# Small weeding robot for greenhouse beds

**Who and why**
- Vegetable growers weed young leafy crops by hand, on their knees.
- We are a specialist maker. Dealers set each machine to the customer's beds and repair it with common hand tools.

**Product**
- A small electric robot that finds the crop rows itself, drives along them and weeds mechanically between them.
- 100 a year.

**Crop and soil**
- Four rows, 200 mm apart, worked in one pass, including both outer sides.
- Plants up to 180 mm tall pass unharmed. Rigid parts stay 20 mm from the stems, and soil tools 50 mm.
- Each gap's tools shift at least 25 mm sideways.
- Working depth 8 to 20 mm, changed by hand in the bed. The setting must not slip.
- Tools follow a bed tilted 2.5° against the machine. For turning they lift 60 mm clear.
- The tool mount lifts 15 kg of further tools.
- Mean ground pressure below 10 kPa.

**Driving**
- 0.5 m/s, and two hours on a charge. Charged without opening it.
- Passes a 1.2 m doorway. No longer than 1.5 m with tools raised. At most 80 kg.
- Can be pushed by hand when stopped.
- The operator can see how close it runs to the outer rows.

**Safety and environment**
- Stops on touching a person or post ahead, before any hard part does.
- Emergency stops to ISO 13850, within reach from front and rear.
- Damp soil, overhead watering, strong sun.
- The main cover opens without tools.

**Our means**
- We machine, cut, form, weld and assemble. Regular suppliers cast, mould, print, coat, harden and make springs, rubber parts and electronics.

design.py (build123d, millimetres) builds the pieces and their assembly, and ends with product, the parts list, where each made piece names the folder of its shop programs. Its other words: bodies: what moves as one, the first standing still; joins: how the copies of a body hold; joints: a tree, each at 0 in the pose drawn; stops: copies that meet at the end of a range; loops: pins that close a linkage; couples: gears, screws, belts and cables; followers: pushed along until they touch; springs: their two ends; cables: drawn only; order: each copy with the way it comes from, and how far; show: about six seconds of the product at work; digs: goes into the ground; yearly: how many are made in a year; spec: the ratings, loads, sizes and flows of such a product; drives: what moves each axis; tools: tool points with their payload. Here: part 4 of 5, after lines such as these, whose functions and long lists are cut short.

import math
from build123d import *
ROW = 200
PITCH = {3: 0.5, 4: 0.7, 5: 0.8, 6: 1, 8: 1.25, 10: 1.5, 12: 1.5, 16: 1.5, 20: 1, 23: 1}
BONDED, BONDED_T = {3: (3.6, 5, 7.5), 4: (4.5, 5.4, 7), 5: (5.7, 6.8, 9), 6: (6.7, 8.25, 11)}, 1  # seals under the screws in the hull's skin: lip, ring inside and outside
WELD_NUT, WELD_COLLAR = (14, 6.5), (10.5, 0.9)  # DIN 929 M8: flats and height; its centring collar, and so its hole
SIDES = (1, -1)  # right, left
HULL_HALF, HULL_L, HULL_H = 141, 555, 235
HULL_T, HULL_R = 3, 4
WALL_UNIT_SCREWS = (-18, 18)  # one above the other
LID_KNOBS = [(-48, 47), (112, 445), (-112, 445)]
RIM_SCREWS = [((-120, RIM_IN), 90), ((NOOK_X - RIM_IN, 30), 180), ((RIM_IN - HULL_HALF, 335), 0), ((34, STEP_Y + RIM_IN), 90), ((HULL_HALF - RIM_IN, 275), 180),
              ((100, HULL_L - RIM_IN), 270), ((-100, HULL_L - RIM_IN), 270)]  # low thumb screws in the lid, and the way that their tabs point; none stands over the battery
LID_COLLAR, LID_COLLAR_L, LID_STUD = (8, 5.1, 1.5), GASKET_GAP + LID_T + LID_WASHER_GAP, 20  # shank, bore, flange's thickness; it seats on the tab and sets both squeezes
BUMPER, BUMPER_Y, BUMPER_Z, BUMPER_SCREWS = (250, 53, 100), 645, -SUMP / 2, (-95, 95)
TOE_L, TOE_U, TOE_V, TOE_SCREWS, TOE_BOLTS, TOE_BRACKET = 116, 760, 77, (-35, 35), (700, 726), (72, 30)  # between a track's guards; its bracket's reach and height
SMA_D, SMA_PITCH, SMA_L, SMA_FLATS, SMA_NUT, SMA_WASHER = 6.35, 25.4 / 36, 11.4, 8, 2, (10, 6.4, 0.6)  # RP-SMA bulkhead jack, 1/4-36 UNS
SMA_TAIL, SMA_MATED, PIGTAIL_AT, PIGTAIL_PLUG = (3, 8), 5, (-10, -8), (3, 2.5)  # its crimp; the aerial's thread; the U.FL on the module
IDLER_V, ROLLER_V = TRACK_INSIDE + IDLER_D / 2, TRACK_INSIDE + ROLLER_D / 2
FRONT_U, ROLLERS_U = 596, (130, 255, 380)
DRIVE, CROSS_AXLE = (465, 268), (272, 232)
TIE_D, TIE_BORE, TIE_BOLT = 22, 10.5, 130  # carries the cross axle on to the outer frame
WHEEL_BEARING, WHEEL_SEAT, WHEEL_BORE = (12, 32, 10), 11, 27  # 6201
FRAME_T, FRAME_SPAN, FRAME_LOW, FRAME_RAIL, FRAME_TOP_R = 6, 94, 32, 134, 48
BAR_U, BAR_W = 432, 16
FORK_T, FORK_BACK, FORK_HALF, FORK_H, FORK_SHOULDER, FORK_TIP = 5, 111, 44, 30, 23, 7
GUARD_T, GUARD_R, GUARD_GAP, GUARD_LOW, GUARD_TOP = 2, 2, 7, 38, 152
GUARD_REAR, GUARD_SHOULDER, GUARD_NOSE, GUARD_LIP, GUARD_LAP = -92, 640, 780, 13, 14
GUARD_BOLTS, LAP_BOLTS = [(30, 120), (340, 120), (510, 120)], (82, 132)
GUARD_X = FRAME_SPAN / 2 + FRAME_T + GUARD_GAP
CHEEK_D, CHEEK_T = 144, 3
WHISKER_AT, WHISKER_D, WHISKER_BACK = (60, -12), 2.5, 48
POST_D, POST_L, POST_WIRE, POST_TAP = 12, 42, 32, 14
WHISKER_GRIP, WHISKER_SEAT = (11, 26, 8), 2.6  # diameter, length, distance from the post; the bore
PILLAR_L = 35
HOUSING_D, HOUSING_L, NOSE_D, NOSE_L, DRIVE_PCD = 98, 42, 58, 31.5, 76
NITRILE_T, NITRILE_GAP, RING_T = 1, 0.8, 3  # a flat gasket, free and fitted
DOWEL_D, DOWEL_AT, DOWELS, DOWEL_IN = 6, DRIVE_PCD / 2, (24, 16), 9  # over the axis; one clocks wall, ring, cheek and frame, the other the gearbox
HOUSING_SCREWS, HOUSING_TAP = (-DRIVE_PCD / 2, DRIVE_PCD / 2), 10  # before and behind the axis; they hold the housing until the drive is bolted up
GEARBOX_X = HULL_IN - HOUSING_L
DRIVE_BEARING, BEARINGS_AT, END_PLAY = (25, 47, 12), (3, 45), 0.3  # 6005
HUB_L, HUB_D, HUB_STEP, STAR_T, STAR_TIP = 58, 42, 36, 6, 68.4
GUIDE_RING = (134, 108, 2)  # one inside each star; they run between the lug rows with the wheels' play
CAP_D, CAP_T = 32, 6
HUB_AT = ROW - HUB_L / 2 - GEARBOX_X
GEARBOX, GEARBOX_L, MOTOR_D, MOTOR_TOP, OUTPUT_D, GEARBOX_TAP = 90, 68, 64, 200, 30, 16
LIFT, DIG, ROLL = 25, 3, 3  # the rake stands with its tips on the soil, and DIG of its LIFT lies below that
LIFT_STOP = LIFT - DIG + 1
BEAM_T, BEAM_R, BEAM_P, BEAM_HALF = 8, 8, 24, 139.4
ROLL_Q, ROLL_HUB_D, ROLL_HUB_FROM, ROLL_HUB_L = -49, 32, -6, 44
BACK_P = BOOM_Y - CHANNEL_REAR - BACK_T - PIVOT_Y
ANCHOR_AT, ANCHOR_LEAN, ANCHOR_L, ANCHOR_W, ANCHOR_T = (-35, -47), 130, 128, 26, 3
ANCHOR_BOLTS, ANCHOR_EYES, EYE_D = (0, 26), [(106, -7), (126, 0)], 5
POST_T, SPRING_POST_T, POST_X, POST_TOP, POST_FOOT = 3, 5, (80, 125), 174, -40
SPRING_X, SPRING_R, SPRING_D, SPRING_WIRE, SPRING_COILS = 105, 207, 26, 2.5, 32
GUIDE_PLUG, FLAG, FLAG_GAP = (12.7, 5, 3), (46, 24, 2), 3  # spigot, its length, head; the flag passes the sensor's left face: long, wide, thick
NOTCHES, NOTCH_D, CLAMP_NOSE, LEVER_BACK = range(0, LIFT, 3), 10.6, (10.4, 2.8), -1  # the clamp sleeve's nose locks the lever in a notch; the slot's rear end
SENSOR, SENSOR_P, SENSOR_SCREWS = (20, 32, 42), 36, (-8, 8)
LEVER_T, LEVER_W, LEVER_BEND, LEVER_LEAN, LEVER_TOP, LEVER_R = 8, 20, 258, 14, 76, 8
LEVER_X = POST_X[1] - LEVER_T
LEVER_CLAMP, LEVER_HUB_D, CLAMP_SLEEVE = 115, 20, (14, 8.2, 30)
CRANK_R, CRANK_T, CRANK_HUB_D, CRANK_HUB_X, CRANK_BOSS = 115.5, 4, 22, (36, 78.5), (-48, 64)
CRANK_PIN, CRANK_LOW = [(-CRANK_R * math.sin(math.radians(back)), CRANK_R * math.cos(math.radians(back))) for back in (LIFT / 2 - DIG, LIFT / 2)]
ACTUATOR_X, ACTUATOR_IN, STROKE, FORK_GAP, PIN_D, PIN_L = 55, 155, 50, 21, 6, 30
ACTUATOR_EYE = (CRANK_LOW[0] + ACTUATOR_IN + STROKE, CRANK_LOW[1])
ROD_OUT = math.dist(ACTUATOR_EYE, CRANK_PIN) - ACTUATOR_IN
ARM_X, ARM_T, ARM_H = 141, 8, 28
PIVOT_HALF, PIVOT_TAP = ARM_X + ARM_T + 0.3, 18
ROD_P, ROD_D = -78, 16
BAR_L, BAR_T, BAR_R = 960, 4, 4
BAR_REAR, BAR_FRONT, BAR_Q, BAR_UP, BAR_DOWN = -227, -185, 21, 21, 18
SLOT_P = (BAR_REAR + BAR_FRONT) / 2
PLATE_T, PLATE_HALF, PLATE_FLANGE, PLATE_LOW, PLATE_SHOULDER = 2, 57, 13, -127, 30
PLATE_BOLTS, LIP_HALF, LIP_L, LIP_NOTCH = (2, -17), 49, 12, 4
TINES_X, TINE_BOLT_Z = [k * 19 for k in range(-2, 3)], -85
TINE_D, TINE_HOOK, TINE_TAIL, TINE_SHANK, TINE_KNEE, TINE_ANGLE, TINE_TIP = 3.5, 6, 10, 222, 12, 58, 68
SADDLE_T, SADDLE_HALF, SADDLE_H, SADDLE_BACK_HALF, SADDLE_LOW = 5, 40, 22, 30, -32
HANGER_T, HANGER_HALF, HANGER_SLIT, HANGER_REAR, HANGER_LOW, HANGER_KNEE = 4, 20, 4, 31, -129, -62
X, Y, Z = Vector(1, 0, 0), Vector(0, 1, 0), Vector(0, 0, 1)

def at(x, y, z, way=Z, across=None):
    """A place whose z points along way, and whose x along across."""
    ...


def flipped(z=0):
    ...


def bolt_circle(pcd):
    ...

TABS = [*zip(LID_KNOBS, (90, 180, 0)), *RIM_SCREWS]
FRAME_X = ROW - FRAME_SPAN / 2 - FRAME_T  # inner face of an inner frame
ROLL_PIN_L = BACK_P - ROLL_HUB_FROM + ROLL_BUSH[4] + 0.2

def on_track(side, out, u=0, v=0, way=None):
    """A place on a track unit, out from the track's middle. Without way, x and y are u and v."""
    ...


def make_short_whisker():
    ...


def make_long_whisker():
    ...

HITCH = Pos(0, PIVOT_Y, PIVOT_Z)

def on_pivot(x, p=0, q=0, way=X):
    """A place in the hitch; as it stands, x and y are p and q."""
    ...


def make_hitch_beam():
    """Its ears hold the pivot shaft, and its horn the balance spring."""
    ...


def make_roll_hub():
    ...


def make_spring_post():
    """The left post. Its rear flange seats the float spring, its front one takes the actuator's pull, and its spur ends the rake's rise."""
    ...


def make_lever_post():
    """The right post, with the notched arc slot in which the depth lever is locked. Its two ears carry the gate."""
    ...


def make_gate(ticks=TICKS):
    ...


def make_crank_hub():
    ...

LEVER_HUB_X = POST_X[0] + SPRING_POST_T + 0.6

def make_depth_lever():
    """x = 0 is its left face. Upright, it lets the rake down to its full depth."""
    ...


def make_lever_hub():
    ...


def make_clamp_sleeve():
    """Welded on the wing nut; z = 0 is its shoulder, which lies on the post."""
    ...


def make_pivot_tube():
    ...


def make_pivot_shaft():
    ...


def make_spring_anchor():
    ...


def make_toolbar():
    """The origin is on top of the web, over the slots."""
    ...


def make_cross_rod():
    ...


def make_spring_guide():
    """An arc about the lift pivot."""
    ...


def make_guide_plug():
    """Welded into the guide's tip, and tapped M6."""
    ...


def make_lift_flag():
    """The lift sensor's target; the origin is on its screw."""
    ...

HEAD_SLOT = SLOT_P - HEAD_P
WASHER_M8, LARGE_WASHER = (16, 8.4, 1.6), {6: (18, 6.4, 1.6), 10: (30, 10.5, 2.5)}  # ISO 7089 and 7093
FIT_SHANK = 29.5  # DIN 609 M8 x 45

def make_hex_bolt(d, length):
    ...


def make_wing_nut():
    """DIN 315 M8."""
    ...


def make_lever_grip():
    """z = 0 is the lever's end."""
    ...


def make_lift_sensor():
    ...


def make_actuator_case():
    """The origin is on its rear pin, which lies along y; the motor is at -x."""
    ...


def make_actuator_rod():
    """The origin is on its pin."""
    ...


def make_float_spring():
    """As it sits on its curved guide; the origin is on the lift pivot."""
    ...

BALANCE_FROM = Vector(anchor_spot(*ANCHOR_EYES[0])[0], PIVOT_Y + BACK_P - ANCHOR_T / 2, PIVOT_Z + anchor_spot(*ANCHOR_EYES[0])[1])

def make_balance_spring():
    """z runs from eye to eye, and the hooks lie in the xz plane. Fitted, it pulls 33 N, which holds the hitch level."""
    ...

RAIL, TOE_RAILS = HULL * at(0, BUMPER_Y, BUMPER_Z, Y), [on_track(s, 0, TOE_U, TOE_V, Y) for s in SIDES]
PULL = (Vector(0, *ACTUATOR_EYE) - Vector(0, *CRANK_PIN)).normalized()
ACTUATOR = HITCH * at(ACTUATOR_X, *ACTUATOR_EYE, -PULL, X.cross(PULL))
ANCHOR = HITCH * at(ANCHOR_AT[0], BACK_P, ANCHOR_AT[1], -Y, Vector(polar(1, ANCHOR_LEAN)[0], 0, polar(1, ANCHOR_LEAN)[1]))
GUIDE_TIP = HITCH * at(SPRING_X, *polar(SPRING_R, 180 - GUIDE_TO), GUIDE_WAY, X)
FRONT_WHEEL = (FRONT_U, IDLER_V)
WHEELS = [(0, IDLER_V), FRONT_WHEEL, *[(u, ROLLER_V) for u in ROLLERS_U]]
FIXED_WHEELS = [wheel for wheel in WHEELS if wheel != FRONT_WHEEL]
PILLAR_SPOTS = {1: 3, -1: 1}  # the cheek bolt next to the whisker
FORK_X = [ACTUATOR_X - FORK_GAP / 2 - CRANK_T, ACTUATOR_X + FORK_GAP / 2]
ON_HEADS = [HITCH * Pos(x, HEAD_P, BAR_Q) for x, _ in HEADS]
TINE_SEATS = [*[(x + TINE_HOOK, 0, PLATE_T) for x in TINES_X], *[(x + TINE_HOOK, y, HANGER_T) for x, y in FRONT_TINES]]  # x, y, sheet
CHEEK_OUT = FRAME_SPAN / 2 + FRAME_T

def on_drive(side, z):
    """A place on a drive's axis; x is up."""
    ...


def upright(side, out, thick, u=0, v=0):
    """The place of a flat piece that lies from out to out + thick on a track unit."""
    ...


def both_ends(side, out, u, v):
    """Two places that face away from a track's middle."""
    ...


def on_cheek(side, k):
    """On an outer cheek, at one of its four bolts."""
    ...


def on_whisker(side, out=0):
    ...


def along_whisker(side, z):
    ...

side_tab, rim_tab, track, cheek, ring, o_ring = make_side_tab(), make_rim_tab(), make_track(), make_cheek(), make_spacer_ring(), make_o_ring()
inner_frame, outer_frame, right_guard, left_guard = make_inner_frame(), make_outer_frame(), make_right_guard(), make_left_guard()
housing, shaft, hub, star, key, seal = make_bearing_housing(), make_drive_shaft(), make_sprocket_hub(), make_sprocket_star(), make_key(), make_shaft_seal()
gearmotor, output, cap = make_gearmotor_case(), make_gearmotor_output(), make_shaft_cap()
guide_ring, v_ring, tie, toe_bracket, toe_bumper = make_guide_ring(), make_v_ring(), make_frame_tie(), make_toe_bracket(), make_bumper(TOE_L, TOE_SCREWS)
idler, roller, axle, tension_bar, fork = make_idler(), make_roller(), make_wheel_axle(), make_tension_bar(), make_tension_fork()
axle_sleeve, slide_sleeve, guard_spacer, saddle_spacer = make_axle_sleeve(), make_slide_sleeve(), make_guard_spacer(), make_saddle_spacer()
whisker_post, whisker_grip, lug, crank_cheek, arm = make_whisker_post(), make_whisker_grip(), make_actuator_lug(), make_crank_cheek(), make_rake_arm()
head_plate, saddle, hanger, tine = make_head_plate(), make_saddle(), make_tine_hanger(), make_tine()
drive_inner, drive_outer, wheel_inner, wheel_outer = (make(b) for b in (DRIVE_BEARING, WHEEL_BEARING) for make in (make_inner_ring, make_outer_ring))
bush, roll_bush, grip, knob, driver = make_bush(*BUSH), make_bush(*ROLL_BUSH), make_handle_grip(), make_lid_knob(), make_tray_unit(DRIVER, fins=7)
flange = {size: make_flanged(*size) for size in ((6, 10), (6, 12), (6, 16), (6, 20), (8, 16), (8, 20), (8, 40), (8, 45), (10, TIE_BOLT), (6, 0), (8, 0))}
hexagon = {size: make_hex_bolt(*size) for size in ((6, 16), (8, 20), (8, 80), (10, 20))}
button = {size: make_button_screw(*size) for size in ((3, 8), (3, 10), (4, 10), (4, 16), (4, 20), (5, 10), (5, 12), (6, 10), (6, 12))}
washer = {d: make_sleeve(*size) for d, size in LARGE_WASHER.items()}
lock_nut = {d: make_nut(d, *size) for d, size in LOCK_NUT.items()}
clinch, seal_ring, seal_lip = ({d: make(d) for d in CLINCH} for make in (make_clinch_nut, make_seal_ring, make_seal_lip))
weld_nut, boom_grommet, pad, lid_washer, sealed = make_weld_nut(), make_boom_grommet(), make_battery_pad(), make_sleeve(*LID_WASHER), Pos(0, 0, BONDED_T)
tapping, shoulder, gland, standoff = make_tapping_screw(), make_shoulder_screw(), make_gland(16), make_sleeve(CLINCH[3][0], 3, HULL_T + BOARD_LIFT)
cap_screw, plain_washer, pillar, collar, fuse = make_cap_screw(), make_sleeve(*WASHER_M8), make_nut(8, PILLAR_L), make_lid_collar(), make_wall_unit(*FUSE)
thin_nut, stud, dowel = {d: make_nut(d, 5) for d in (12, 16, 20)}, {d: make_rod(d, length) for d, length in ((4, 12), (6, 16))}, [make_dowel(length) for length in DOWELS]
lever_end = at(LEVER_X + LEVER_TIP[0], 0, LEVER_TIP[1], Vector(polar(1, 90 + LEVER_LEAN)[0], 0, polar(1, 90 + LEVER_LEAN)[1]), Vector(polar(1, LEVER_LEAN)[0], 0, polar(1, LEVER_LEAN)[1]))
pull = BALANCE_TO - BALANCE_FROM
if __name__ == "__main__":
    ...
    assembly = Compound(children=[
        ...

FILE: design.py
        *[on_drive(s, DOWEL_IN - DOWELS[1]) * Pos(DOWEL_AT, 0) * dowel[1] for s in SIDES],  # Gearbox dowel
        *[on_drive(s, HOUSING_L + HULL_T) * Pos(0, y) * button[4, 10] for s in SIDES for y in HOUSING_SCREWS],  # Housing screw
        *[upright(s, HULL_HALF - ROW, RING_T, *DRIVE) * ring for s in SIDES],  # Spacer ring
        *[upright(s, -CHEEK_OUT - CHEEK_T, CHEEK_T, *DRIVE) * cheek for s in SIDES],  # Cheek
        *[upright(s, CHEEK_OUT, CHEEK_T, *DRIVE) * Rot(0, 0, 45 * (s - 1)) * cheek for s in SIDES],  # Cheek
        *[on_drive(s, FRAME_X + FRAME_T - GEARBOX_X) * Pos(*spot) * plain_washer for s in SIDES for spot in bolt_circle(DRIVE_PCD)],  # Drive washer
        *[on_drive(s, FRAME_X + FRAME_T - GEARBOX_X + WASHER_M8[2]) * Pos(*spot) * cap_screw for s in SIDES for spot in bolt_circle(DRIVE_PCD)],  # Drive bolt
        *[on_drive(s, HUB_AT) * hub for s in SIDES],  # Sprocket hub
        *[on_drive(s, HUB_AT + z) * star for s in SIDES for z in (0, HUB_L - STAR_T)],  # Sprocket star
        *[on_drive(s, HUB_AT + z) * guide_ring for s in SIDES for z in (STAR_T, HUB_L - STAR_T - GUIDE_RING[2])],  # Guide ring
        *[on_drive(s, HUB_AT + HUB_L) * cap for s in SIDES],  # Shaft cap
        *[on_drive(s, HUB_AT + HUB_L + CAP_T) * hexagon[8, 20] for s in SIDES],  # Sprocket bolt

        *[on_track(s, 0) * track for s in SIDES],  # Track
        *[upright(s, -CHEEK_OUT, FRAME_T) * inner_frame for s in SIDES],  # Inner frame
        *[upright(s, FRAME_SPAN / 2, FRAME_T) * outer_frame for s in SIDES],  # Outer frame
        *[on_track(s, -FRAME_SPAN / 2, *CROSS_AXLE, s * X) * tie for s in SIDES],  # Frame tie
        *[on_track(s, CHEEK_OUT, *CROSS_AXLE, s * X) * flange[10, TIE_BOLT] for s in SIDES],  # Cross axle bolt
        *[on_track(s, FRAME_SPAN / 2, *DRIVE, -s * X) * Pos(*spot) * flange[8, 20] for s in SIDES for spot in bolt_circle(DRIVE_PCD)],  # Cheek bolt

        *[on_cheek(s, k) * flange[8, 0] for s in SIDES for k in range(4) if k != PILLAR_SPOTS[s]],  # Cheek nut
        *[on_cheek(s, PILLAR_SPOTS[s]) * pillar for s in SIDES],  # Cheek pillar
        *[on_track(s, 0, *spot) * idler for s in SIDES for spot in WHEELS[:2]],  # Idler
        *[on_track(s, 0, *spot) * roller for s in SIDES for spot in WHEELS[2:]],  # Roller
        *[on_track(s, 0, *spot) * axle for s in SIDES for spot in WHEELS],  # Wheel axle
        *[place * wheel_inner for s in SIDES for spot in WHEELS for place in both_ends(s, WHEEL_SEAT, *spot)],  # Wheel inner ring
        *[place * wheel_outer for s in SIDES for spot in WHEELS for place in both_ends(s, WHEEL_SEAT, *spot)],  # Wheel outer ring
        *[place * axle_sleeve for s in SIDES for spot in FIXED_WHEELS for place in both_ends(s, WHEEL_SEAT + WHEEL_BEARING[2], *spot)],  # Axle sleeve
        *[place * flange[6, 12] for s in SIDES for spot in FIXED_WHEELS for place in both_ends(s, CHEEK_OUT, *spot)],  # Axle bolt
        *[place * slide_sleeve for s in SIDES for place in both_ends(s, WHEEL_SEAT + WHEEL_BEARING[2], *FRONT_WHEEL)],  # Slide sleeve
        *[place * washer[6] for s in SIDES for place in both_ends(s, CHEEK_OUT, *FRONT_WHEEL)],  # Slide washer
        *[place * flange[6, 16] for s in SIDES for place in both_ends(s, CHEEK_OUT + LARGE_WASHER[6][2], *FRONT_WHEEL)],  # Slide bolt
        *[on_track(s, 0, BAR_U, IDLER_V) * tension_bar for s in SIDES],  # Tension bar
        *[place * flange[6, 16] for s in SIDES for place in both_ends(s, CHEEK_OUT, BAR_U, IDLER_V)],  # Bar bolt
        *[on_track(s, 0, FRONT_U, IDLER_V, Z) * fork for s in SIDES],  # Tension fork
        *[on_track(s, 0, FRONT_U - FORK_BACK, IDLER_V, -Y) * weld_nut for s in SIDES],  # Fork nut
        *[on_track(s, 0, BAR_U - BAR_W / 2, IDLER_V, -Y) * hexagon[8, 80] for s in SIDES],  # Tension screw
        *[on_track(s, 0, BAR_U + BAR_W / 2 + 0.1, IDLER_V, Y) * lock_nut[8] for s in SIDES],  # Thrust nut
        *[on_track(s, 0, way=Z) * right_guard for s in SIDES],  # Right guard
        *[on_track(s, 0, way=Z) * left_guard for s in SIDES],  # Left guard
        *[place * guard_spacer for s in SIDES for spot in GUARD_BOLTS for place in both_ends(s, CHEEK_OUT, *spot)],  # Guard spacer
        *[place * flange[6, 20] for s in SIDES for spot in GUARD_BOLTS for place in both_ends(s, GUARD_X + GUARD_T, *spot)],  # Guard bolt
        *[place * flipped() * clinch[6] for s in SIDES for spot in GUARD_BOLTS for place in both_ends(s, FRAME_SPAN / 2, *spot)],  # Guard nut
        *[on_track(s, 0, GUARD_REAR, v, -Y) * flange[6, 12] for s in SIDES for v in LAP_BOLTS],  # Lap bolt
        *[on_track(s, 0, GUARD_REAR + 2 * GUARD_T, v, Y) * flange[6, 0] for s in SIDES for v in LAP_BOLTS],  # Lap nut
        *[on_track(s, 0, way=Z) * toe_bracket for s in SIDES],  # Toe bracket
        *[place * flipped() * clinch[6] for s in SIDES for u in TOE_BOLTS for place in both_ends(s, GUARD_X - HULL_T, u, TOE_V)],  # Toe nut
        *[place * flange[6, 12] for s in SIDES for u in TOE_BOLTS for place in both_ends(s, GUARD_X + GUARD_T, u, TOE_V)],  # Toe bolt
        *[place * toe_bumper for place in TOE_RAILS],  # Toe bumper
        *[place * Pos(x, 0) * flipped(-HULL_T) * flange[6, 12] for place in TOE_RAILS for x in TOE_SCREWS],  # Toe screw
        *[on_whisker(s) * whisker_post for s in SIDES],  # Whisker post
        *[on_whisker(s) * flipped(-CHEEK_T) * button[6, 12] for s in SIDES],  # Post screw
        *[on_whisker(s, POST_WIRE + WHISKER_D / 2 + 10) * button[5, 10] for s in SIDES],  # Whisker screw
        along_whisker(1, -WHISKER_BACK) * make_short_whisker(),  # Short whisker-1
        along_whisker(-1, -WHISKER_BACK) * make_long_whisker(),  # Long whisker-1
        *[along_whisker(s, -WHISKER_GRIP[2]) * whisker_grip for s in SIDES],  # Whisker grip

        ANCHOR * make_spring_anchor(),  # Spring anchor-1
        *[ANCHOR * Pos(k, 0, ANCHOR_T) * flange[6, 10] for k in ANCHOR_BOLTS],  # Anchor bolt
        at(*BALANCE_FROM, pull, pull.cross(Y).cross(pull)) * make_balance_spring(),  # Balance spring-1
        HITCH * make_hitch_beam(),  # Hitch beam-1
        HITCH * at(0, ROLL_HUB_FROM, ROLL_Q, Y) * make_roll_hub(),  # Roll hub-1
        *[HITCH * at(0, p, ROLL_Q, way) * roll_bush for p, way in ((ROLL_HUB_FROM + ROLL_HUB_L, Y), (ROLL_HUB_FROM, -Y))],  # Roll bush
        HITCH * at(0, BACK_P - ROLL_PIN_L, ROLL_Q, -Y) * washer[10],  # Roll washer-1
        HITCH * at(0, BACK_P - ROLL_PIN_L - LARGE_WASHER[10][2], ROLL_Q, -Y) * hexagon[10, 20],  # Roll bolt-1
        HITCH * make_spring_post(),  # Spring post-1
        on_pivot(POST_X[1]) * make_lever_post(),  # Lever post-1
        HITCH * Pos(0, 0, POST_TOP) * make_gate(),  # Gate-1
        HITCH * Pos(SPRING_X, SENSOR_P, POST_TOP + POST_T) * make_lift_sensor(),  # Lift sensor-1
        *[HITCH * Pos(SPRING_X, SENSOR_P + p) * flipped(POST_TOP) * button[4, 10] for p in SENSOR_SCREWS],  # Sensor screw
        *[on_pivot(x, *ACTUATOR_EYE) * lug for x in FORK_X],  # Actuator lug
        on_pivot(0) * make_pivot_shaft(),  # Pivot shaft-1
        on_pivot(BEAM_T - BEAM_HALF + 0.4) * make_pivot_tube(),  # Pivot tube-1
        *[on_pivot(s * PIVOT_HALF, way=s * X) * washer[6] for s in SIDES],  # Pivot washer
        *[on_pivot(s * (PIVOT_HALF + LARGE_WASHER[6][2]), way=s * X) * hexagon[6, 16] for s in SIDES],  # Pivot bolt
        on_pivot(CRANK_HUB_X[0]) * make_crank_hub(),  # Crank hub-1
        *[on_pivot(x) * crank_cheek for x in FORK_X],  # Crank cheek
        *[on_pivot(x, way=way) * bush for x, way in zip(CRANK_HUB_X, (-X, X))],  # Crank bush
        ACTUATOR * make_actuator_case(),  # Actuator case-1
        ACTUATOR * Pos(0, 0, ACTUATOR_IN + ROD_OUT) * make_actuator_rod(),  # Actuator rod-1
        *[on_pivot(ACTUATOR_X + s * PIN_L / 2, *eye, s * X) * shoulder for s, eye in zip(SIDES, (ACTUATOR_EYE, CRANK_PIN))],  # Actuator pin
        *[on_pivot(ACTUATOR_X - s * PIN_L / 2, *eye, -s * X) * lock_nut[5] for s, eye in zip(SIDES, (ACTUATOR_EYE, CRANK_PIN))],  # Pin nut
        HITCH * Pos(LEVER_X, 0, 0) * make_depth_lever(),  # Depth lever-1
        on_pivot(LEVER_HUB_X) * make_lever_hub(),  # Lever hub-1
        HITCH * lever_end * Pos(-LEVER_T / 2, 0, 0) * make_lever_grip(),  # Lever grip-1
        on_pivot(LEVER_X, 0, LEVER_CLAMP, -X) * make_hex_bolt(8, 60),  # Lever bolt-1
        on_pivot(POST_X[1] + POST_T, 0, LEVER_CLAMP) * make_clamp_sleeve(),  # Clamp sleeve-1
        on_pivot(POST_X[1] + POST_T + CLAMP_SLEEVE[2], 0, LEVER_CLAMP) * make_wing_nut(),  # Lever nut-1

        HITCH * Pos(0, SLOT_P, BAR_Q) * make_toolbar(),  # Toolbar-1
        *[on_pivot(x) * arm for x in (ARM_X, -ARM_X - ARM_T)],  # Rake arm
        *[on_pivot(s * ARM_X, way=-s * X) * bush for s in SIDES],  # Arm bush
        on_pivot(0, ROD_P) * make_cross_rod(),  # Cross rod-1
        HITCH * Pos(SPRING_X, 0, 0) * make_spring_guide(),  # Spring guide-1
        GUIDE_TIP * make_guide_plug(),  # Guide plug-1
        GUIDE_TIP * Pos(0, 0, GUIDE_PLUG[2]) * make_lift_flag(),  # Lift flag-1
        GUIDE_TIP * Pos(0, 0, GUIDE_PLUG[2] + FLAG[2]) * button[6, 10],  # Flag screw-1
        HITCH * Pos(SPRING_X, 0, 0) * make_float_spring(),  # Float spring-1
        *[head * head_plate for head in ON_HEADS],  # Head plate
        *[head * saddle for head in ON_HEADS],  # Saddle
        *[head * hanger for head in ON_HEADS],  # Tine hanger
        *[head * Pos(0, HEAD_SLOT, 0) * saddle_spacer for head in ON_HEADS],  # Saddle spacer
        *[head * Pos(0, HEAD_SLOT, SADDLE_H + SADDLE_T) * flange[8, 45] for head in ON_HEADS],  # Saddle bolt
        *[head * Pos(0, HEAD_SLOT) * flipped(-BAR_T - HANGER_T) * flange[8, 0] for head in ON_HEADS],  # Saddle nut
        *[head * at(0, -PLATE_T, z, -Y) * flange[8, 16] for head in ON_HEADS for z in PLATE_BOLTS],  # Plate bolt
        *[head * at(0, SADDLE_T, z, Y) * weld_nut for head in ON_HEADS for z in PLATE_BOLTS],  # Plate nut
        *[head * Pos(x, y + TINE_D / 2, TINE_BOLT_Z) * tine for head in ON_HEADS for x, y, _ in TINE_SEATS],  # Tine
        *[head * at(x, y + TINE_D, TINE_BOLT_Z, Y) * flange[6, 16] for head in ON_HEADS for x, y, _ in TINE_SEATS],  # Tine bolt
        *[head * at(x, y - sheet, TINE_BOLT_Z, -Y) * flange[6, 0] for head in ON_HEADS for x, y, sheet in TINE_SEATS],  # Tine nut
    ])

# ---------------------------------------------------------------- the product

STEEL, ALLOY = "mild steel S235", "aluminium 5052-H32"
WHITE, BLACK, ZINC = "white paint", "black paint", "zinc steel"
SIDE_NAMES = ("right", "left")
WHEEL_NAMES = ("rear idler", "front idler", "roller 1", "roller 2", "roller 3")


def made(material, finish, *names, **more):
    return {name: {"folder": name.lower().replace(" ", "_"), "material": material, "finish": finish, **more} for name in names}


def bought(what, *names, **more):
    return {name: {"bought": what, **more} for name in names}


def thread(male, d, start, end, pitch=None):
    return {"male": male, "d": d, "pitch": pitch or PITCH[d], "from": list(start), "to": list(end)}


def flange_bolts(d, length, grams, *names, face="serrated", shank=0, finish=ZINC):
    return bought(f"{face} hex flange bolt M{d} x {length}, class 8.8, zinc plated, DIN 6921", *names, material="steel, class 8.8", finish=finish, grams=grams,
                  threads=[thread(True, d, (0, 0, -max(shank, 2 * PITCH[d])), (0, 0, -length))])


def bumper(name, length, screws, sockets, grams):
    what = f"foam safety bumper 53 x 100, {length} long, 70 overtravel, two normally closed channels 24 V 1 A, on its aluminium rail with {sockets}"
    return bought(what, name, material="aluminium and PU foam", finish="black rubber", grams=grams, threads=[thread(False, 6, (x, 0, 0), (x, 0, 11)) for x in screws])


def flange_nuts(d, grams, *names):
    return bought(f"serrated flange nut M{d}, class 8, zinc plated, DIN 6923", *names, material="steel, class 8", finish=ZINC, grams=grams, threads=[thread(False, d, (0, 0, 0), (0, 0, d))])


def bonded_seal(name, d, grams):
    what = f"bonded seal M{d}, {BONDED[d][0]} x {BONDED[d][2]} x {BONDED_T}, nitrile, 400 bar"
    return {**bought(what, f"{name} seal ring", material="zinc steel", finish=ZINC, grams=grams), **bought(what, f"{name} seal lip", material="rubber", finish="black rubber", grams=0.02)}


def wall_unit(what, name, finish, grams):
    return bought(what, name, material="PBT-GF30", finish=finish, grams=grams, threads=[thread(False, 4, (0, k, 0), (0, k, 9)) for k in WALL_UNIT_SCREWS])


def one(*names):
    return [f"{name}-1" for name in names]


def some(name, each, group=0):
    """The copies of a piece that belong to one side, wheel or head, which has so many each."""
    return [f"{name}-{group * each + k + 1}" for k in range(each)]


def put(copies, way=None, travel=None):
    return {"put": copies, "from": list(way), "travel": travel} if way else {"put": copies}


def put_along(copies, *moves):
    return {"put": copies, "path": [list(move) for move in moves]}


def put_seals(name, ways, travel=20, first=1):
    return [put([f"{name} seal ring-{k}", f"{name} seal lip-{k}"], way, travel) for k, way in enumerate(ways, first)]


def group(name, *steps):
    return {"group": name, "steps": list(steps)}


def spot(place):
    return list(place.position)


GEARMOTOR = "brushless DC gear motor, right-angle hypoid, 24 V 200 W, 3000 rpm, 40:1, 20 N m, hollow shaft 20, with spring brake and its latching hand release, Hall sensors and encoder"
LIFT_ACTUATOR = "electric linear actuator 24 V, 1000 N, 8 mm/s, stroke 50, 1.5 A, self-locking, with end switches"
STOP_BUTTON = "sealed emergency stop switch 24 V 6 A, latching 40 mm mushroom, two NC contacts, 22 mm panel hole"
ISOLATOR = "battery isolator switch 48 V 50 A, 22 mm panel hole"
GLAND = "split nylon cable gland M16 x 1.5 for cable of 4 to 5.5 mm, with locknut; it closes round a lead that has its plug on"
SLIT_GLAND = "nylon cable gland M12 x 1.5 with a slit insert, for cable of 4 to 5.5 mm and plugs to 8, with locknut"
VENT = "membrane breather M12 x 1.5, IP67, with locknut"
RELEASE_SWITCH = "lever switch in a sealed case, spring return, one changeover contact 24 V 3 A, M8 socket"
AERIAL_JACK = "RP-SMA bulkhead jack 1/4-36 with seal, washer, nut and a 1.13 mm coaxial pigtail to U.FL"
PANEL_SOCKET = "circular panel socket M23, 26 poles, 3 A, keyed, for a 20 mm hole, with locknut"

pieces = {
    **made(STEEL, WHITE, "Chassis channel", "Chassis plate", "Roll pin", "Boom", "Handlebar", "Switch bracket", "Radio stand", "Camera bracket"),
    **made(STEEL, WHITE, "Cross axle", "Boom spigot", "Spigot shelf", "Roll stop", "Stop shelf"),
    **made(ALLOY, WHITE, "Hull shell", "Hull side", "Hull floor", "Rear tab", "Side tab", "Rim tab", "Harness tab", "Battery tray"),
    **made("ASA", "black plastic", "Lid"),
    **made("foam", "black rubber", "Lid gasket", "Battery pad", "Radio gasket", "Camera gasket"),
    **made("rubber NBR", "black rubber", "Socket gasket"),
    **made(ALLOY, "aluminium", "Board tray", "Battery clamp", "Cheek"),
    **made(ALLOY, BLACK, "Spacer ring", "Inner frame", "Outer frame", "Right guard", "Left guard", "Bumper brace", "Toe bracket"),
    **made("FR4", "green", "Control board"),
    **made("PA12", "#2c2e33 plastic", "Radio box", "Radio lid"),
    **made("PA12", "#44474f plastic", "Camera housing", "Camera cover"),
    **made("acrylic", "clear", "Camera window"),
    **made("aluminium 6061-T6", "aluminium", "Bearing housing", "Frame tie"),
    **made("aluminium 6061-T6", "black anodised aluminium", "Lid collar"),
    **made("acetal (POM)", "black plastic", "Idler", "Roller"),
    **made("PVC", "#cfdcea plastic", "Whisker grip"),
    **made("stainless spring steel 301", "stainless steel", "Tine", "Short whisker", "Long whisker"),
    **made("free-cutting steel 11SMnPb30", ZINC, "Wheel axle", "Axle sleeve", "Slide sleeve", "Guard spacer", "Saddle spacer", "Whisker post"),
    **made("steel C45", ZINC, "Drive shaft", "Pivot shaft"),
    **made(STEEL, ZINC, "Sprocket hub", "Sprocket star", "Guide ring", "Guide plug", "Lift flag", "Shaft cap", "Tension bar", "Spring anchor", "Hitch beam", "Roll hub", "Spring post", "Lever post", "Gate",
           "Actuator lug", "Pivot tube", "Crank hub", "Crank cheek", "Depth lever", "Lever hub", "Clamp sleeve", "Toolbar", "Rake arm", "Cross rod", "Spring guide", "Saddle", "Tine hanger", "Tension fork"),
    **made("stainless steel 304", "#8d9295 stainless steel", "Head plate"),

    **bought("rubber track 90 wide, 70 links of 25, corded, with two rows of drive lugs", "Track", material="rubber", finish="black rubber", grams=1900),
    **bought(GEARMOTOR, "Gearmotor case", material="aluminium and steel", finish="dark grey paint", grams=2850, threads=[thread(False, 8, (x, y, 0), (x, y, -GEARBOX_TAP)) for x, y in bolt_circle(DRIVE_PCD)]),
    **bought(GEARMOTOR, "Gearmotor output", material="steel", finish="bright steel", grams=148),
    **bought(LIFT_ACTUATOR, "Actuator case", material="aluminium and zinc", finish="aluminium", grams=670),
    **bought(LIFT_ACTUATOR, "Actuator rod", material="stainless steel", finish="chrome", grams=215),
    **bought("LiFePO4 battery 25.6 V 30 Ah, 60 A, with protection board, thermistor and two carrying handles", "Battery", material="ABS", finish="dark blue plastic", grams=7000),
    **bought("brushless motor driver 24 V, 12 A, 25 A peak, with Hall and encoder inputs and plug-in terminals on its front", "Motor driver", material="aluminium", finish="black paint", grams=260),
    **bought("three-pole distribution block 60 A (switched plus, logic plus, minus), with fused 5 A taps on both plus poles", "Distribution block", material="PA6", finish="grey plastic", grams=70),
    **bought("fanless vision computer 12 V 15 W with inertial unit", "Vision computer", material="aluminium", finish="dark grey paint", grams=420),
    **wall_unit("bolt-down fuse 40 A 58 V in a covered holder", "Main fuse", "black plastic", 60),
    **wall_unit("charge inlet guard: fuse 15 A 58 V and ideal blocking diode 20 A in a covered holder", "Charge fuse", "black plastic", 70),
    **wall_unit("DC contactor 50 A, coil 24 V 3 W", "Contactor", "black plastic", 190),
    **wall_unit("DC converter 24 V to 12 V, 3 A, potted", "Converter", "aluminium", 130),
    **wall_unit("emergency stop switch in a sealed case, 24 V 3 A, latching 40 mm mushroom, two NC contacts, M8 socket", "Top stop", "red plastic", 110),
    **bought(STOP_BUTTON, "Stop button", material="PA6", finish="red plastic", grams=28, threads=[thread(True, 22, (0, 0, -0.5), (0, 0, -13), 1.5)]),
    **bought(STOP_BUTTON, "Stop contacts", material="PA6", finish="grey plastic", grams=32, threads=[thread(False, 22, (0, 0, -HULL_T), (0, 0, -14), 1.5)]),
    **bought(ISOLATOR, "Isolator knob", material="PA6", finish="black plastic", grams=25, threads=[thread(True, 22, (0, 0, -0.5), (0, 0, -13), 1.5)]),
    **bought(ISOLATOR, "Isolator contacts", material="PA6", finish="black plastic", grams=75, threads=[thread(False, 22, (0, 0, -HULL_T), (0, 0, -14), 1.5)]),
    **bumper("Bumper", BUMPER[0], BUMPER_SCREWS, "three M8 sockets in series", 410),
    **bumper("Toe bumper", TOE_L, TOE_SCREWS, "an M8 socket", 190),
    **bought("circular charging socket MS3102 shell 20, 4 poles (two of them a pilot loop), 23 A, with screw cap", "Charging socket", material="aluminium", finish="black paint", grams=85),
    **bought("run and reset push switch in a sealed case, one changeover contact 24 V 1 A, two M8 sockets", "Run switch", material="PA6", finish="black plastic", grams=55),
    **wall_unit(RELEASE_SWITCH, "Release switch", "black plastic", 75),
    **bought(RELEASE_SWITCH, "Release lever", material="aluminium", finish="aluminium", grams=12),
    **bought("radio receiver module 2.4 GHz, 5 V 0.1 A, with JST GH and U.FL sockets", "Radio module", material="ABS", finish="blue plastic", grams=18),
    **bought("rod aerial 2.4 GHz with RP-SMA plug", "Aerial", material="brass", finish="chrome", grams=18, threads=[thread(False, SMA_D, (0, 0, SMA_L - SMA_MATED), (0, 0, SMA_L), SMA_PITCH)]),
    **bought(AERIAL_JACK, "Aerial jack", material="brass", finish="brass", grams=3.5, threads=[thread(True, SMA_D, (0, 0, 0), (0, 0, SMA_L), SMA_PITCH)]),
    **bought(AERIAL_JACK, "Aerial washer", material="brass", finish="chrome", grams=0.2),
    **bought(AERIAL_JACK, "Aerial nut", material="brass", finish="chrome", grams=0.4, threads=[thread(False, SMA_D, (0, 0, 0), (0, 0, SMA_NUT), SMA_PITCH)]),
    **bought("USB camera module 38 x 38 with M12 lens, 5 V 0.3 A, with JST GH socket", "Camera module", material="FR4", finish="black plastic", grams=22),
    **bought("inductive block sensor 24 V, range 8 mm from its side face, IP67, M8 socket", "Lift sensor", material="PBT-GF30", finish="white plastic", grams=55, threads=[thread(False, 4, (0, k, 0), (0, k, 9)) for k in SENSOR_SCREWS]),
    **bought("handlebar grip for 28 tube, 140 long", "Grip", material="rubber", finish="#3c3c3e rubber", grams=70),
    **bought("push-on grip for flat bar 20 x 8", "Lever grip", material="TPE", finish="#f2d31b plastic", grams=14),
    **bought("split rubber grommet for a 30 mm hole, 3 mm panel, with five cable ways", "Grommet", material="rubber", finish="black rubber", grams=7, flexible=True),
    **bought("slit rubber grommet for a 9 mm hole, bore 3, 1.5 mm panel", "Radio grommet", material="rubber", finish="black rubber", grams=0.5, flexible=True),
    **bonded_seal("Socket", 3, 0.19), **bonded_seal("Wall", 4, 0.12), **bonded_seal("Tray", 5, 0.21), **bonded_seal("Port", 5, 0.21), **bonded_seal("Floor", 6, 0.32),
    **bought("EPDM washer 8 x 20 x 1.5", "Lid washer", material="rubber EPDM", finish="black rubber", grams=0.5),
    **bought("slit rubber grommet for a 9 mm hole, bore 5.5, groove 3.5", "Boom grommet", material="rubber", finish="black rubber", grams=0.4, flexible=True),
    **bought(GLAND, "Gland", material="PA6", finish="black plastic", grams=8, threads=[thread(True, 16, (0, 0, 0), (0, 0, -8))]),
    **bought(GLAND, "Gland nut", material="PA6", finish="black plastic", grams=1.5, threads=[thread(False, 16, (0, 0, 0), (0, 0, 5))]),
    **bought(SLIT_GLAND, "Camera gland", material="PA6", finish="black plastic", grams=4, threads=[thread(True, 12, (0, 0, 0), (0, 0, -8))]),
    **bought(SLIT_GLAND, "Camera gland nut", material="PA6", finish="black plastic", grams=1, threads=[thread(False, 12, (0, 0, 0), (0, 0, 5))]),
    **bought(VENT, "Breather", material="PA6", finish="black plastic", grams=3, threads=[thread(True, 12, (0, 0, 0), (0, 0, -8))]),
    **bought(VENT, "Breather nut", material="PA6", finish="black plastic", grams=1, threads=[thread(False, 12, (0, 0, 0), (0, 0, 5))]),
    **bought(PANEL_SOCKET, "Harness socket", material="brass and PBT", finish="chrome", grams=45, threads=[thread(True, 20, (0, 0, 0), (0, 0, -14)), thread(True, 23, (0, 0, 4), (0, 0, 16))]),
    **bought(PANEL_SOCKET, "Harness nut", material="brass", finish="chrome", grams=8, threads=[thread(False, 20, (0, 0, 0), (0, 0, 5))]),
    **bought("circular cable plug M23, 26 poles, 3 A, keyed", "Harness plug", material="brass and PBT", finish="chrome", grams=65, threads=[thread(False, 23, (0, 0, 5), (0, 0, 16))]),
    **bought("star knob 25, M5x20 stud, DIN 6336", "Lid knob", material="PA6 and steel", finish="black plastic", grams=9, threads=[thread(True, 5, (0, 0, 0), (0, 0, -LID_STUD))]),
    **bought("knurled thumb screw M5 x 20, low, head 20 x 4, DIN 653", "Rim screw", material="stainless steel 303", finish="blackened steel", grams=12.1, threads=[thread(True, 5, (0, 0, 0), (0, 0, -LID_STUD))]),
    **bought("compression spring 2.5 x 26 x 320, 32 coils, 1.02 N/mm, zinc plated", "Float spring", material="spring steel", finish=ZINC, grams=91, flexible=True),
    **bought("extension spring 2 x 13, 50 coils, 125 long inside its hooks, 2.45 N/mm, initial tension 10 N, yellow zinc", "Balance spring", material="spring steel", finish="#b5a878 brass", grams=44, flexible=True),

    **bought("BEARING 6005", "Drive inner ring", "Drive outer ring"),  # all bearings are sealed, 2RS
    **bought("BEARING 6201", "Wheel inner ring", "Wheel outer ring"),
    **bought("rotary shaft seal 25 x 40 x 7, type AS, nbr", "Shaft seal", material="rubber", finish="black rubber", grams=11.8),
    **bought("V-ring VA-25, nbr, greased", "Dirt seal", material="rubber NBR", finish="black rubber", grams=2),
    **bought("ORING 88x2", "Housing seal"),
    **bought("ISO2338 6x24", "Frame dowel"),
    **bought("ISO2338 6x16", "Gearbox dowel"),
    **bought("parallel key DIN6885 A 6 x 6 x 32, steel C45", "Key", material="steel C45", finish="bright steel", grams=8.7),
    **bought("flanged plain bush 12 x 14 x 9, flange 20, plastic", "Crank bush", "Arm bush", material="filled pa6 with solid lubricant", finish="dark grey plastic", grams=0.8),
    **bought("flanged plain bush 20 x 23 x 16.5, flange 30, plastic", "Roll bush", material="filled pa6 with solid lubricant", finish="dark grey plastic", grams=3.1),
    **bought("shoulder screw ISO7379 6 x 30, M5", "Actuator pin", material="steel, class 12.9", finish=ZINC, grams=10, threads=[thread(True, 5, (0, 0, -PIN_L), (0, 0, -PIN_L - 9.5))]),
    **bought("large washer ISO7093 M6 x 18", "Pivot washer", "Slide washer", material="steel", finish=ZINC, grams=2.8),
    **bought("large washer ISO7093 M10 x 30", "Roll washer", material="steel", finish=ZINC, grams=12),
    **bought("STANDOFF M3x10", "Board standoff"),
    **bought("STUD M4x12", "Unit stud"),
    **bought("STUD M6x16", "Brace stud"),
    **bought("CLINCH M3", "Socket nut"),
    **bought("CLINCH M4", "Switch nut", "Radio nut", "Camera nut"),
    **bought("CLINCH M5", "Lid nut", "Tray nut", "Clamp nut"),
    **bought("CLINCH M6", "Guard nut", "Toe nut"),
    **flange_bolts(6, 10, 7, "Anchor bolt"),
    **flange_bolts(6, 12, 7.4, "Axle bolt", "Lap bolt", "Bumper screw", "Toe bolt", "Toe screw"),
    **flange_bolts(6, 16, 8.2, "Tine bolt", "Bar bolt"),
    **flange_bolts(6, 16, 8.2, "Hull bolt", "Slide bolt", face="plain"),
    **flange_bolts(6, 20, 9, "Guard bolt"),
    **flange_bolts(8, 16, 15.8, "Plate bolt"),
    **flange_bolts(8, 20, 17.1, "Cheek bolt"),
    **flange_bolts(8, 40, 24, "Boom bolt"),
    **flange_bolts(8, 45, 26, "Saddle bolt"),
    **flange_bolts(10, TIE_BOLT, 94, "Cross axle bolt", shank=TIE_BOLT - 32, finish="blackened steel"),
    **flange_nuts(6, 3.8, "Lap nut", "Tine nut", "Hull nut", "Brace nut"),
    **flange_nuts(8, 7.9, "Cheek nut", "Saddle nut", "Boom nut"),
    **bought("hexagon fit bolt M8 x 45, shank 9 k6, class 8.8, DIN 609", "Fit bolt", material="steel, class 8.8", finish=ZINC, grams=27, threads=[thread(True, 8, (0, 0, -FIT_SHANK), (0, 0, -45))]),
    **bought("wing nut M8, German form, span 39, plain steel", "Lever nut", material="steel", finish=ZINC, grams=15.8, threads=[thread(False, 8, (0, 0, 0), (0, 0, 10))]),
    **bought("hexagon pillar M8 x 35, tapped through, zinc plated", "Cheek pillar", material="steel", finish=ZINC, grams=28, threads=[thread(False, 8, (0, 0, 0), (0, 0, PILLAR_L))]),
    **bought("hexagon weld nut M8, DIN 929, plain steel, plated after welding", "Plate nut", "Fork nut", material="steel", finish=ZINC, grams=5.6, threads=[thread(False, 8, (0, 0, 0), (0, 0, WELD_NUT[1]))]),
    **bought("ISO4017 M6x16", "Pivot bolt"),
    **bought("ISO4017 M8x20", "Sprocket bolt"),
    **bought("ISO4017 M8x60", "Lever bolt"),
    **bought("ISO4017 M8x80", "Tension screw"),
    **bought("ISO4762 M8x70", "Drive bolt"),
    **bought("ISO4017 M10x20", "Roll bolt"),
    **bought("ISO7089 M8", "Drive washer", "Fit washer"),
    **bought("ISO10511 M4", "Unit nut"),
    **bought("ISO7040 M5", "Pin nut", "Port nut"),
    **bought("ISO7040 M8", "Thrust nut", "Fit nut"),
    **bought("ISO7380 M3x8", "Board screw"),
    **bought("ISO7380 M3x10", "Socket screw"),
    **bought("ISO7380 M4x10", "Camera screw", "Wall screw", "Sensor screw", "Stop screw", "Release screw", "Housing screw"),
    **bought("ISO7380 M4x16", "Radio screw"),
    **bought("ISO7380 M4x20", "Switch screw"),
    **bought("ISO7380 M5x10", "Whisker screw", "Tray screw", "Clamp screw"),
    **bought("ISO7380 M5x12", "Port screw"),
    **bought("ISO7380 M6x10", "Flag screw"),
    **bought("ISO7380 M6x12", "Post screw"),
    **bought("TAPPING 2.9x9.5", "Radio lid screw", "Module screw", "Cover screw"),
}

bodies = {
    "chassis": one("Chassis channel"),
    "hitch": [*one("Hitch beam", "Roll hub", "Spring post", "Lever post", "Gate", "Lift sensor", "Pivot shaft", "Pivot tube", "Actuator pin", "Pin nut"),
              *(copy for name in ("Roll bush", "Sensor screw", "Actuator lug", "Pivot washer", "Pivot bolt") for copy in some(name, 2))],
    "crank": [*one("Crank hub"), *some("Crank cheek", 2), *some("Crank bush", 2), "Actuator pin-2", "Pin nut-2"],
    "actuator": one("Actuator case"),
    "actuator rod": one("Actuator rod"),
    "lever": one("Depth lever", "Lever hub", "Lever grip", "Lever bolt"),
    "lever clamp": one("Clamp sleeve", "Lever nut"),
    "rake": [*one("Toolbar", "Cross rod", "Spring guide", "Guide plug", "Lift flag", "Flag screw", "Float spring"), *some("Rake arm", 2), *some("Arm bush", 2)],
}
TAB_COPIES = [*one("Rear tab"), *some("Side tab", 2), *some("Rim tab", len(RIM_SCREWS))]
TAB_WALLS = [f"Hull {wall}-1" for wall in ("shell", "side", "shell", "shell", "side", "shell", "side", "side", "shell", "shell")]
LID_SCREWS = [*some("Lid knob", len(LID_KNOBS)), *some("Rim screw", len(RIM_SCREWS))]
WALL_COPIES = one("Main fuse", "Contactor", "Charge fuse", "Converter")
CLINCHED = [("Switch nut", 2, "Switch bracket"), ("Radio nut", 2, "Radio stand"), ("Camera nut", 2, "Camera bracket"), ("Clamp nut", 2, "Battery tray"), ("Socket nut", 4, "Hull side"),
            ("Tray nut", 4, "Board tray"), ("Unit stud", 8, "Board tray"), ("Board standoff", 4, "Board tray"), ("Brace stud", 4, "Hull shell")]
LOCKED = [("Switch screw", 2, "Switch nut"), ("Radio screw", 2, "Radio nut"), ("Camera screw", 2, "Camera nut"), ("Clamp screw", 2, "Clamp nut"), ("Socket screw", 4, "Socket nut"),
          ("Tray screw", 4, "Tray nut"), ("Board screw", 4, "Board standoff"), ("Post screw", 2, "Whisker post")]
LOCKED_IN = [("Roll bolt", 1, "Roll pin-1"), ("Pivot bolt", 2, "Pivot shaft-1"), ("Sensor screw", 2, "Lift sensor-1"), ("Stop screw", 2, "Top stop-1"),
             ("Release screw", 2, "Release switch-1"), ("Flag screw", 1, "Guide plug-1"), ("Lever bolt", 1, "Depth lever-1")]
joins = [  # steel is MIG welded, aluminium TIG; bushes, seals and clinch parts are sold over the size of their holes
    *([*one("Chassis channel", name), "weld"] for name in ("Chassis plate", "Cross axle", "Boom spigot", "Spigot shelf")),
    *([*one("Chassis plate", name), "weld"] for name in ("Roll pin", "Roll stop", "Spigot shelf")),
    [*one("Boom spigot", "Spigot shelf"), "weld"],
    *([*one("Boom", name), "weld"] for name in ("Handlebar", "Switch bracket", "Radio stand", "Stop shelf", "Camera bracket")),
    [*one("Handlebar", "Switch bracket"), "weld"],
    *([f"Grip-{k}", "Handlebar-1", "press"] for k in (1, 2)),
    [*one("Camera window", "Camera housing"), "glue"],
    *([*one("Hull shell", name), "weld"] for name in ("Hull side", "Hull floor", "Harness tab")),
    [*one("Hull side", "Hull floor"), "weld"], *([tab, wall, "weld"] for tab, wall in zip(TAB_COPIES, TAB_WALLS)),
    [*one("Battery tray", "Hull floor"), "weld"], *([copy, "Battery tray-1", "glue"] for copy in some("Battery pad", 2)),
    *([*one(gasket, cover), "glue"] for gasket, cover in (("Lid gasket", "Lid"), ("Radio gasket", "Radio lid"), ("Camera gasket", "Camera cover"))),
    *([copy, screw, "glue"] for copy, screw in zip(some("Lid collar", len(TABS)), LID_SCREWS)),  # the bond also seals the bore
    *([copy, tab, "press"] for copy, tab in zip(some("Lid nut", len(TABS)), TAB_COPIES)),
    *([copy, f"{sheet}-1", "press"] for name, count, sheet in CLINCHED for copy in some(name, count)),
    *([copy, other, "glue"] for screw, count, nut in LOCKED for copy, other in zip(some(screw, count), some(nut, count))),  # thread locker
    *([copy, other, "glue"] for screw, count, other in LOCKED_IN for copy in some(screw, count)),  # thread locker
    *([copy, unit, "glue"] for k, unit in enumerate(WALL_COPIES) for copy in some("Wall screw", 2, k)),  # thread locker
    [*one("Radio grommet", "Radio box"), "snap"],
    [*one("Grommet", "Hull shell"), "snap"], ["Boom grommet-1", "Boom-1", "snap"], ["Boom grommet-2", "Camera bracket-1", "snap"],
    ["Whisker grip-1", "Short whisker-1", "glue"], ["Whisker grip-2", "Long whisker-1", "glue"],
    *([*one("Hitch beam", name), "weld"] for name in ("Roll hub", "Spring post", "Lever post")),
    *([*one("Gate", name), "weld"] for name in ("Spring post", "Lever post")),
    *([copy, "Spring post-1", "weld"] for copy in some("Actuator lug", 2)),
    *([copy, "Roll hub-1", "press"] for copy in some("Roll bush", 2)),
    *([copy, "Crank hub-1", "weld"] for copy in some("Crank cheek", 2)),
    *([copy, "Crank hub-1", "press"] for copy in some("Crank bush", 2)),
    [*one("Depth lever", "Lever hub"), "weld"], [*one("Lever grip", "Depth lever"), "press"], [*one("Clamp sleeve", "Lever nut"), "weld"],
    *([copy, other, "weld"] for copy in some("Rake arm", 2) for other in one("Toolbar", "Cross rod")),
    *([f"Arm bush-{k}", f"Rake arm-{k}", "press"] for k in (1, 2)),
    *([*one("Spring guide", name), "weld"] for name in ("Toolbar", "Guide plug")),
]
UNDONE = 3 * 360  # the wing nut draws its sleeve's nose out of the notch

joints = [
    {"name": "hitch roll", "type": "hinge", "on": "chassis", "moves": "hitch", "at": spot(on_pivot(0, BEAM_P, ROLL_Q)), "axis": [0, 1, 0], "range": [-ROLL, ROLL], "holds_by": "load"},  # the soil levels the rake
    {"name": "actuator swing", "type": "hinge", "on": "hitch", "moves": "actuator", "at": spot(ACTUATOR), "axis": [1, 0, 0]},
    {"name": "lift actuator", "type": "slide", "on": "actuator", "moves": "actuator rod", "at": spot(ACTUATOR), "axis": list(PULL), "range": [ROD_OUT - STROKE, ROD_OUT]},
    {"name": "crank", "type": "hinge", "on": "hitch", "moves": "crank", "at": spot(on_pivot(ACTUATOR_X)), "axis": [-1, 0, 0]},
    {"name": "rake lift", "type": "hinge", "on": "hitch", "moves": "rake", "at": spot(on_pivot(0)), "axis": [-1, 0, 0], "range": [-DIG, LIFT_STOP]},
    {"name": "depth lever", "type": "hinge", "on": "hitch", "moves": "lever", "at": spot(on_pivot(LEVER_X)), "axis": [-1, 0, 0], "range": [LEVER_BACK, LIFT],
     "after": {"lift actuator": ROD_OUT, "lever clamp": UNDONE}, "holds_by": one("Depth lever", "Lever post")},
    {"name": "lever clamp", "type": "screw", "on": "lever", "moves": "lever clamp", "at": spot(on_pivot(POST_X[1], 0, LEVER_CLAMP)), "axis": [1, 0, 0], "pitch": PITCH[8], "range": [0, UNDONE]},
]
stops = [
    *({"joint": "hitch roll", "at": k * ROLL, "between": one("Hitch beam", "Roll stop")} for k in SIDES),
    *({"joint": "depth lever", "at": end, "between": one("Lever bolt", "Lever post")} for end in (LEVER_BACK, LIFT)),
    {"joint": "lever clamp", "at": 0, "between": one("Clamp sleeve", "Lever post")},
    {"joint": "rake lift", "at": LIFT_STOP, "between": one("Cross rod", "Spring post")},
]
couples, drives = [], []

order = [
    group("chassis", put(one("Chassis channel")), put(one("Cross axle"), X, 220), put(one("Chassis plate"), -Y, 30), put(one("Roll pin"), -Y, 20),
          put(one("Spigot shelf"), -Z, 20), put(one("Boom spigot"), Z, 120), put(one("Roll stop"), -Y, 20)),
    *(group(f"tab {k + 1}", put([tab]), put([f"Lid nut-{k + 1}"], -Z, 10)) for k, tab in enumerate(TAB_COPIES)),
    group("bay", put(one("Battery tray")), put(some("Clamp nut", 2), -Z, 10)),
    group("hull", put(one("Hull shell")), put(some("Brace stud", 4), -Y, 20), put(one("Hull side"), X, 150), put(one("Hull floor"), -Z, 70), put(["@bay"], Z, 260),
          put(some("Socket nut", 4), Y, 10), put(one("Harness tab"), Z, 160),
          *(put([f"@tab {k + 1}"], Z, 20) for k in range(len(TABS)))),
    put(["@chassis"]), put(["@hull"], Z, 150),
    *put_seals("Floor", [Z] * 4, 260), put(some("Hull bolt", 4), Z, 260), put(some("Hull nut", 4), -Z, 70),
]
for n, (s, side) in enumerate(zip(SIDES, SIDE_NAMES)):
    out, (bearing, key, stars) = s * X, (some(name, 2, n) for name in ("Drive inner ring", "Key", "Sprocket star"))
    rings, dowels = some("Drive outer ring", 2, n), [f"Frame dowel-{n + 1}", f"Gearbox dowel-{n + 1}"]
    shaft_, hub_, housing_ = (f"{name}-{n + 1}" for name in ("Drive shaft", "Sprocket hub", "Bearing housing"))
    bodies[f"{side} sprocket"] = [shaft_, hub_, *bearing, *key, *stars, *some("Guide ring", 2, n), *(f"{name}-{n + 1}" for name in ("Gearmotor output", "Dirt seal", "Shaft cap", "Sprocket bolt"))]
    joins += [*([copy, shaft_, "press"] for copy in bearing + key), *([copy, housing_, "press"] for copy in [f"Shaft seal-{n + 1}", *dowels]), *([copy, hub_, "weld"] for copy in stars)]
    joins += [[f"Dirt seal-{n + 1}", shaft_, "press"], *([copy, other, "weld"] for copy, other in zip(some("Guide ring", 2, n), stars))]
    joins += [[f"Sprocket bolt-{n + 1}", shaft_, "glue"], *([copy, f"Gearmotor case-{n + 1}", "glue"] for copy in some("Drive bolt", 4, n))]  # thread locker
    joins.append([housing_, f"Gearmotor case-{n + 1}", "glue"])  # liquid gasket round the bolts
    joints.append({"name": f"{side} track", "type": "hinge", "on": "chassis", "moves": f"{side} sprocket", "at": spot(on_drive(s, BEARINGS_AT[1])), "axis": [-1, 0, 0]})
    drives.append({"joint": f"{side} track", "by": [f"Gearmotor case-{n + 1}", f"Gearmotor output-{n + 1}"], "rated": 20, "peak": 40, "speed": 450, "brake": True})
    order += [
        group(f"{side} shaft", put([shaft_]), put([bearing[0], rings[0]], -out, 70), put([bearing[1], rings[1]], out, 120)),
        group(f"{side} cartridge", put([housing_]), put(dowels[:1], out, 15), put(dowels[1:], -out, 15), put([f"Shaft seal-{n + 1}"], -out, 75), put([f"@{side} shaft"], -out, 150),
              put([key[0]], Z, 20), put([f"Housing seal-{n + 1}"], out, 110)),
        {"put": [f"@{side} cartridge"], "path": [list(-out * 97), [0, 0, 150], list(-out * 30), [0, -60, 0], [0, 0, 300]]}, put(some("Housing screw", 2, n), out, 20),
    ]
for n, (s, side) in enumerate(zip(SIDES, SIDE_NAMES)):  # each drive is bolted up as soon as its motor is on
    out, this = s * X, lambda name: f"{name}-{n + 1}"
    order += [
        group(f"{side} frame", put([this("Inner frame")]), put(some("Guard nut", 6, n)[1::2], out, 10)),
        put([this("Spacer ring")], out, 100), put([this("Cheek")], out, 100), put([f"@{side} frame"], out, 100),
        {"put": [this("Gearmotor case"), this("Gearmotor output")], "path": [list(-out * 48), [0, 0, 60], [0, 0, 300]]},
        put(some("Drive washer", 4, n), out, 90), put(some("Drive bolt", 4, n), out, 90),
    ]
order += [
    group("tray", put(one("Board tray")), put([*some("Unit stud", 8), *some("Board standoff", 4)], Y, 15), put(some("Tray nut", 4), -Y, 10),
          put([*some("Motor driver", 2), *one("Distribution block", "Vision computer")], -Y, 50), put(one("Control board"), -Y, 40),
          put([*some("Unit nut", 8), *some("Board screw", 4)], -Y, 50)),
    put_along(["@tray"], -Y * 50, Z * 300), *put_seals("Tray", [Y] * 4), put(some("Tray screw", 4), Y, 20),
    put(one("Charge fuse"), Z, 200), put(one("Main fuse", "Contactor", "Converter"), Z, 130),
    *put_seals("Wall", [X] * 6 + [-X] * 2), put(some("Wall screw", 6), X, 20), put(some("Wall screw", 2, 3), -X, 20),
    put(one("Stop button", "Isolator knob", "Breather"), Y, 30), put_along(one("Stop contacts", "Isolator contacts", "Breather nut"), -Y * 40, Z * 80),
    put(one("Socket gasket"), -Y, 10), put(one("Charging socket"), -Y, 30), *put_seals("Socket", [-Y] * 4, 80), put(some("Socket screw", 4), -Y, 80),
    put(one("Gland"), -Y, 20), put_along(one("Gland nut"), Y * 40, Z * 110), put(["Gland-2"], Y, 20), put_along(["Gland nut-2"], -Y * 65, Z * 200),
    *put_seals("Port", [-Y]), put_along(one("Port nut"), Y * 60, Z * 110), put(one("Port screw"), -Y, 20),
    *(put_along(one(f"Harness {part}"), way * 20, -X * 50, Z * 190) for part, way in (("socket", Z), ("nut", -Z), ("plug", Z))), put(one("Grommet"), -Y, 12),
    put(some("Battery pad", 2), Z, 260), put(one("Battery"), Z, 240),
    put_along(one("Battery clamp"), Z * 175, Y * 10, Z * 40), put(some("Clamp screw", 2), Z, 220),
]
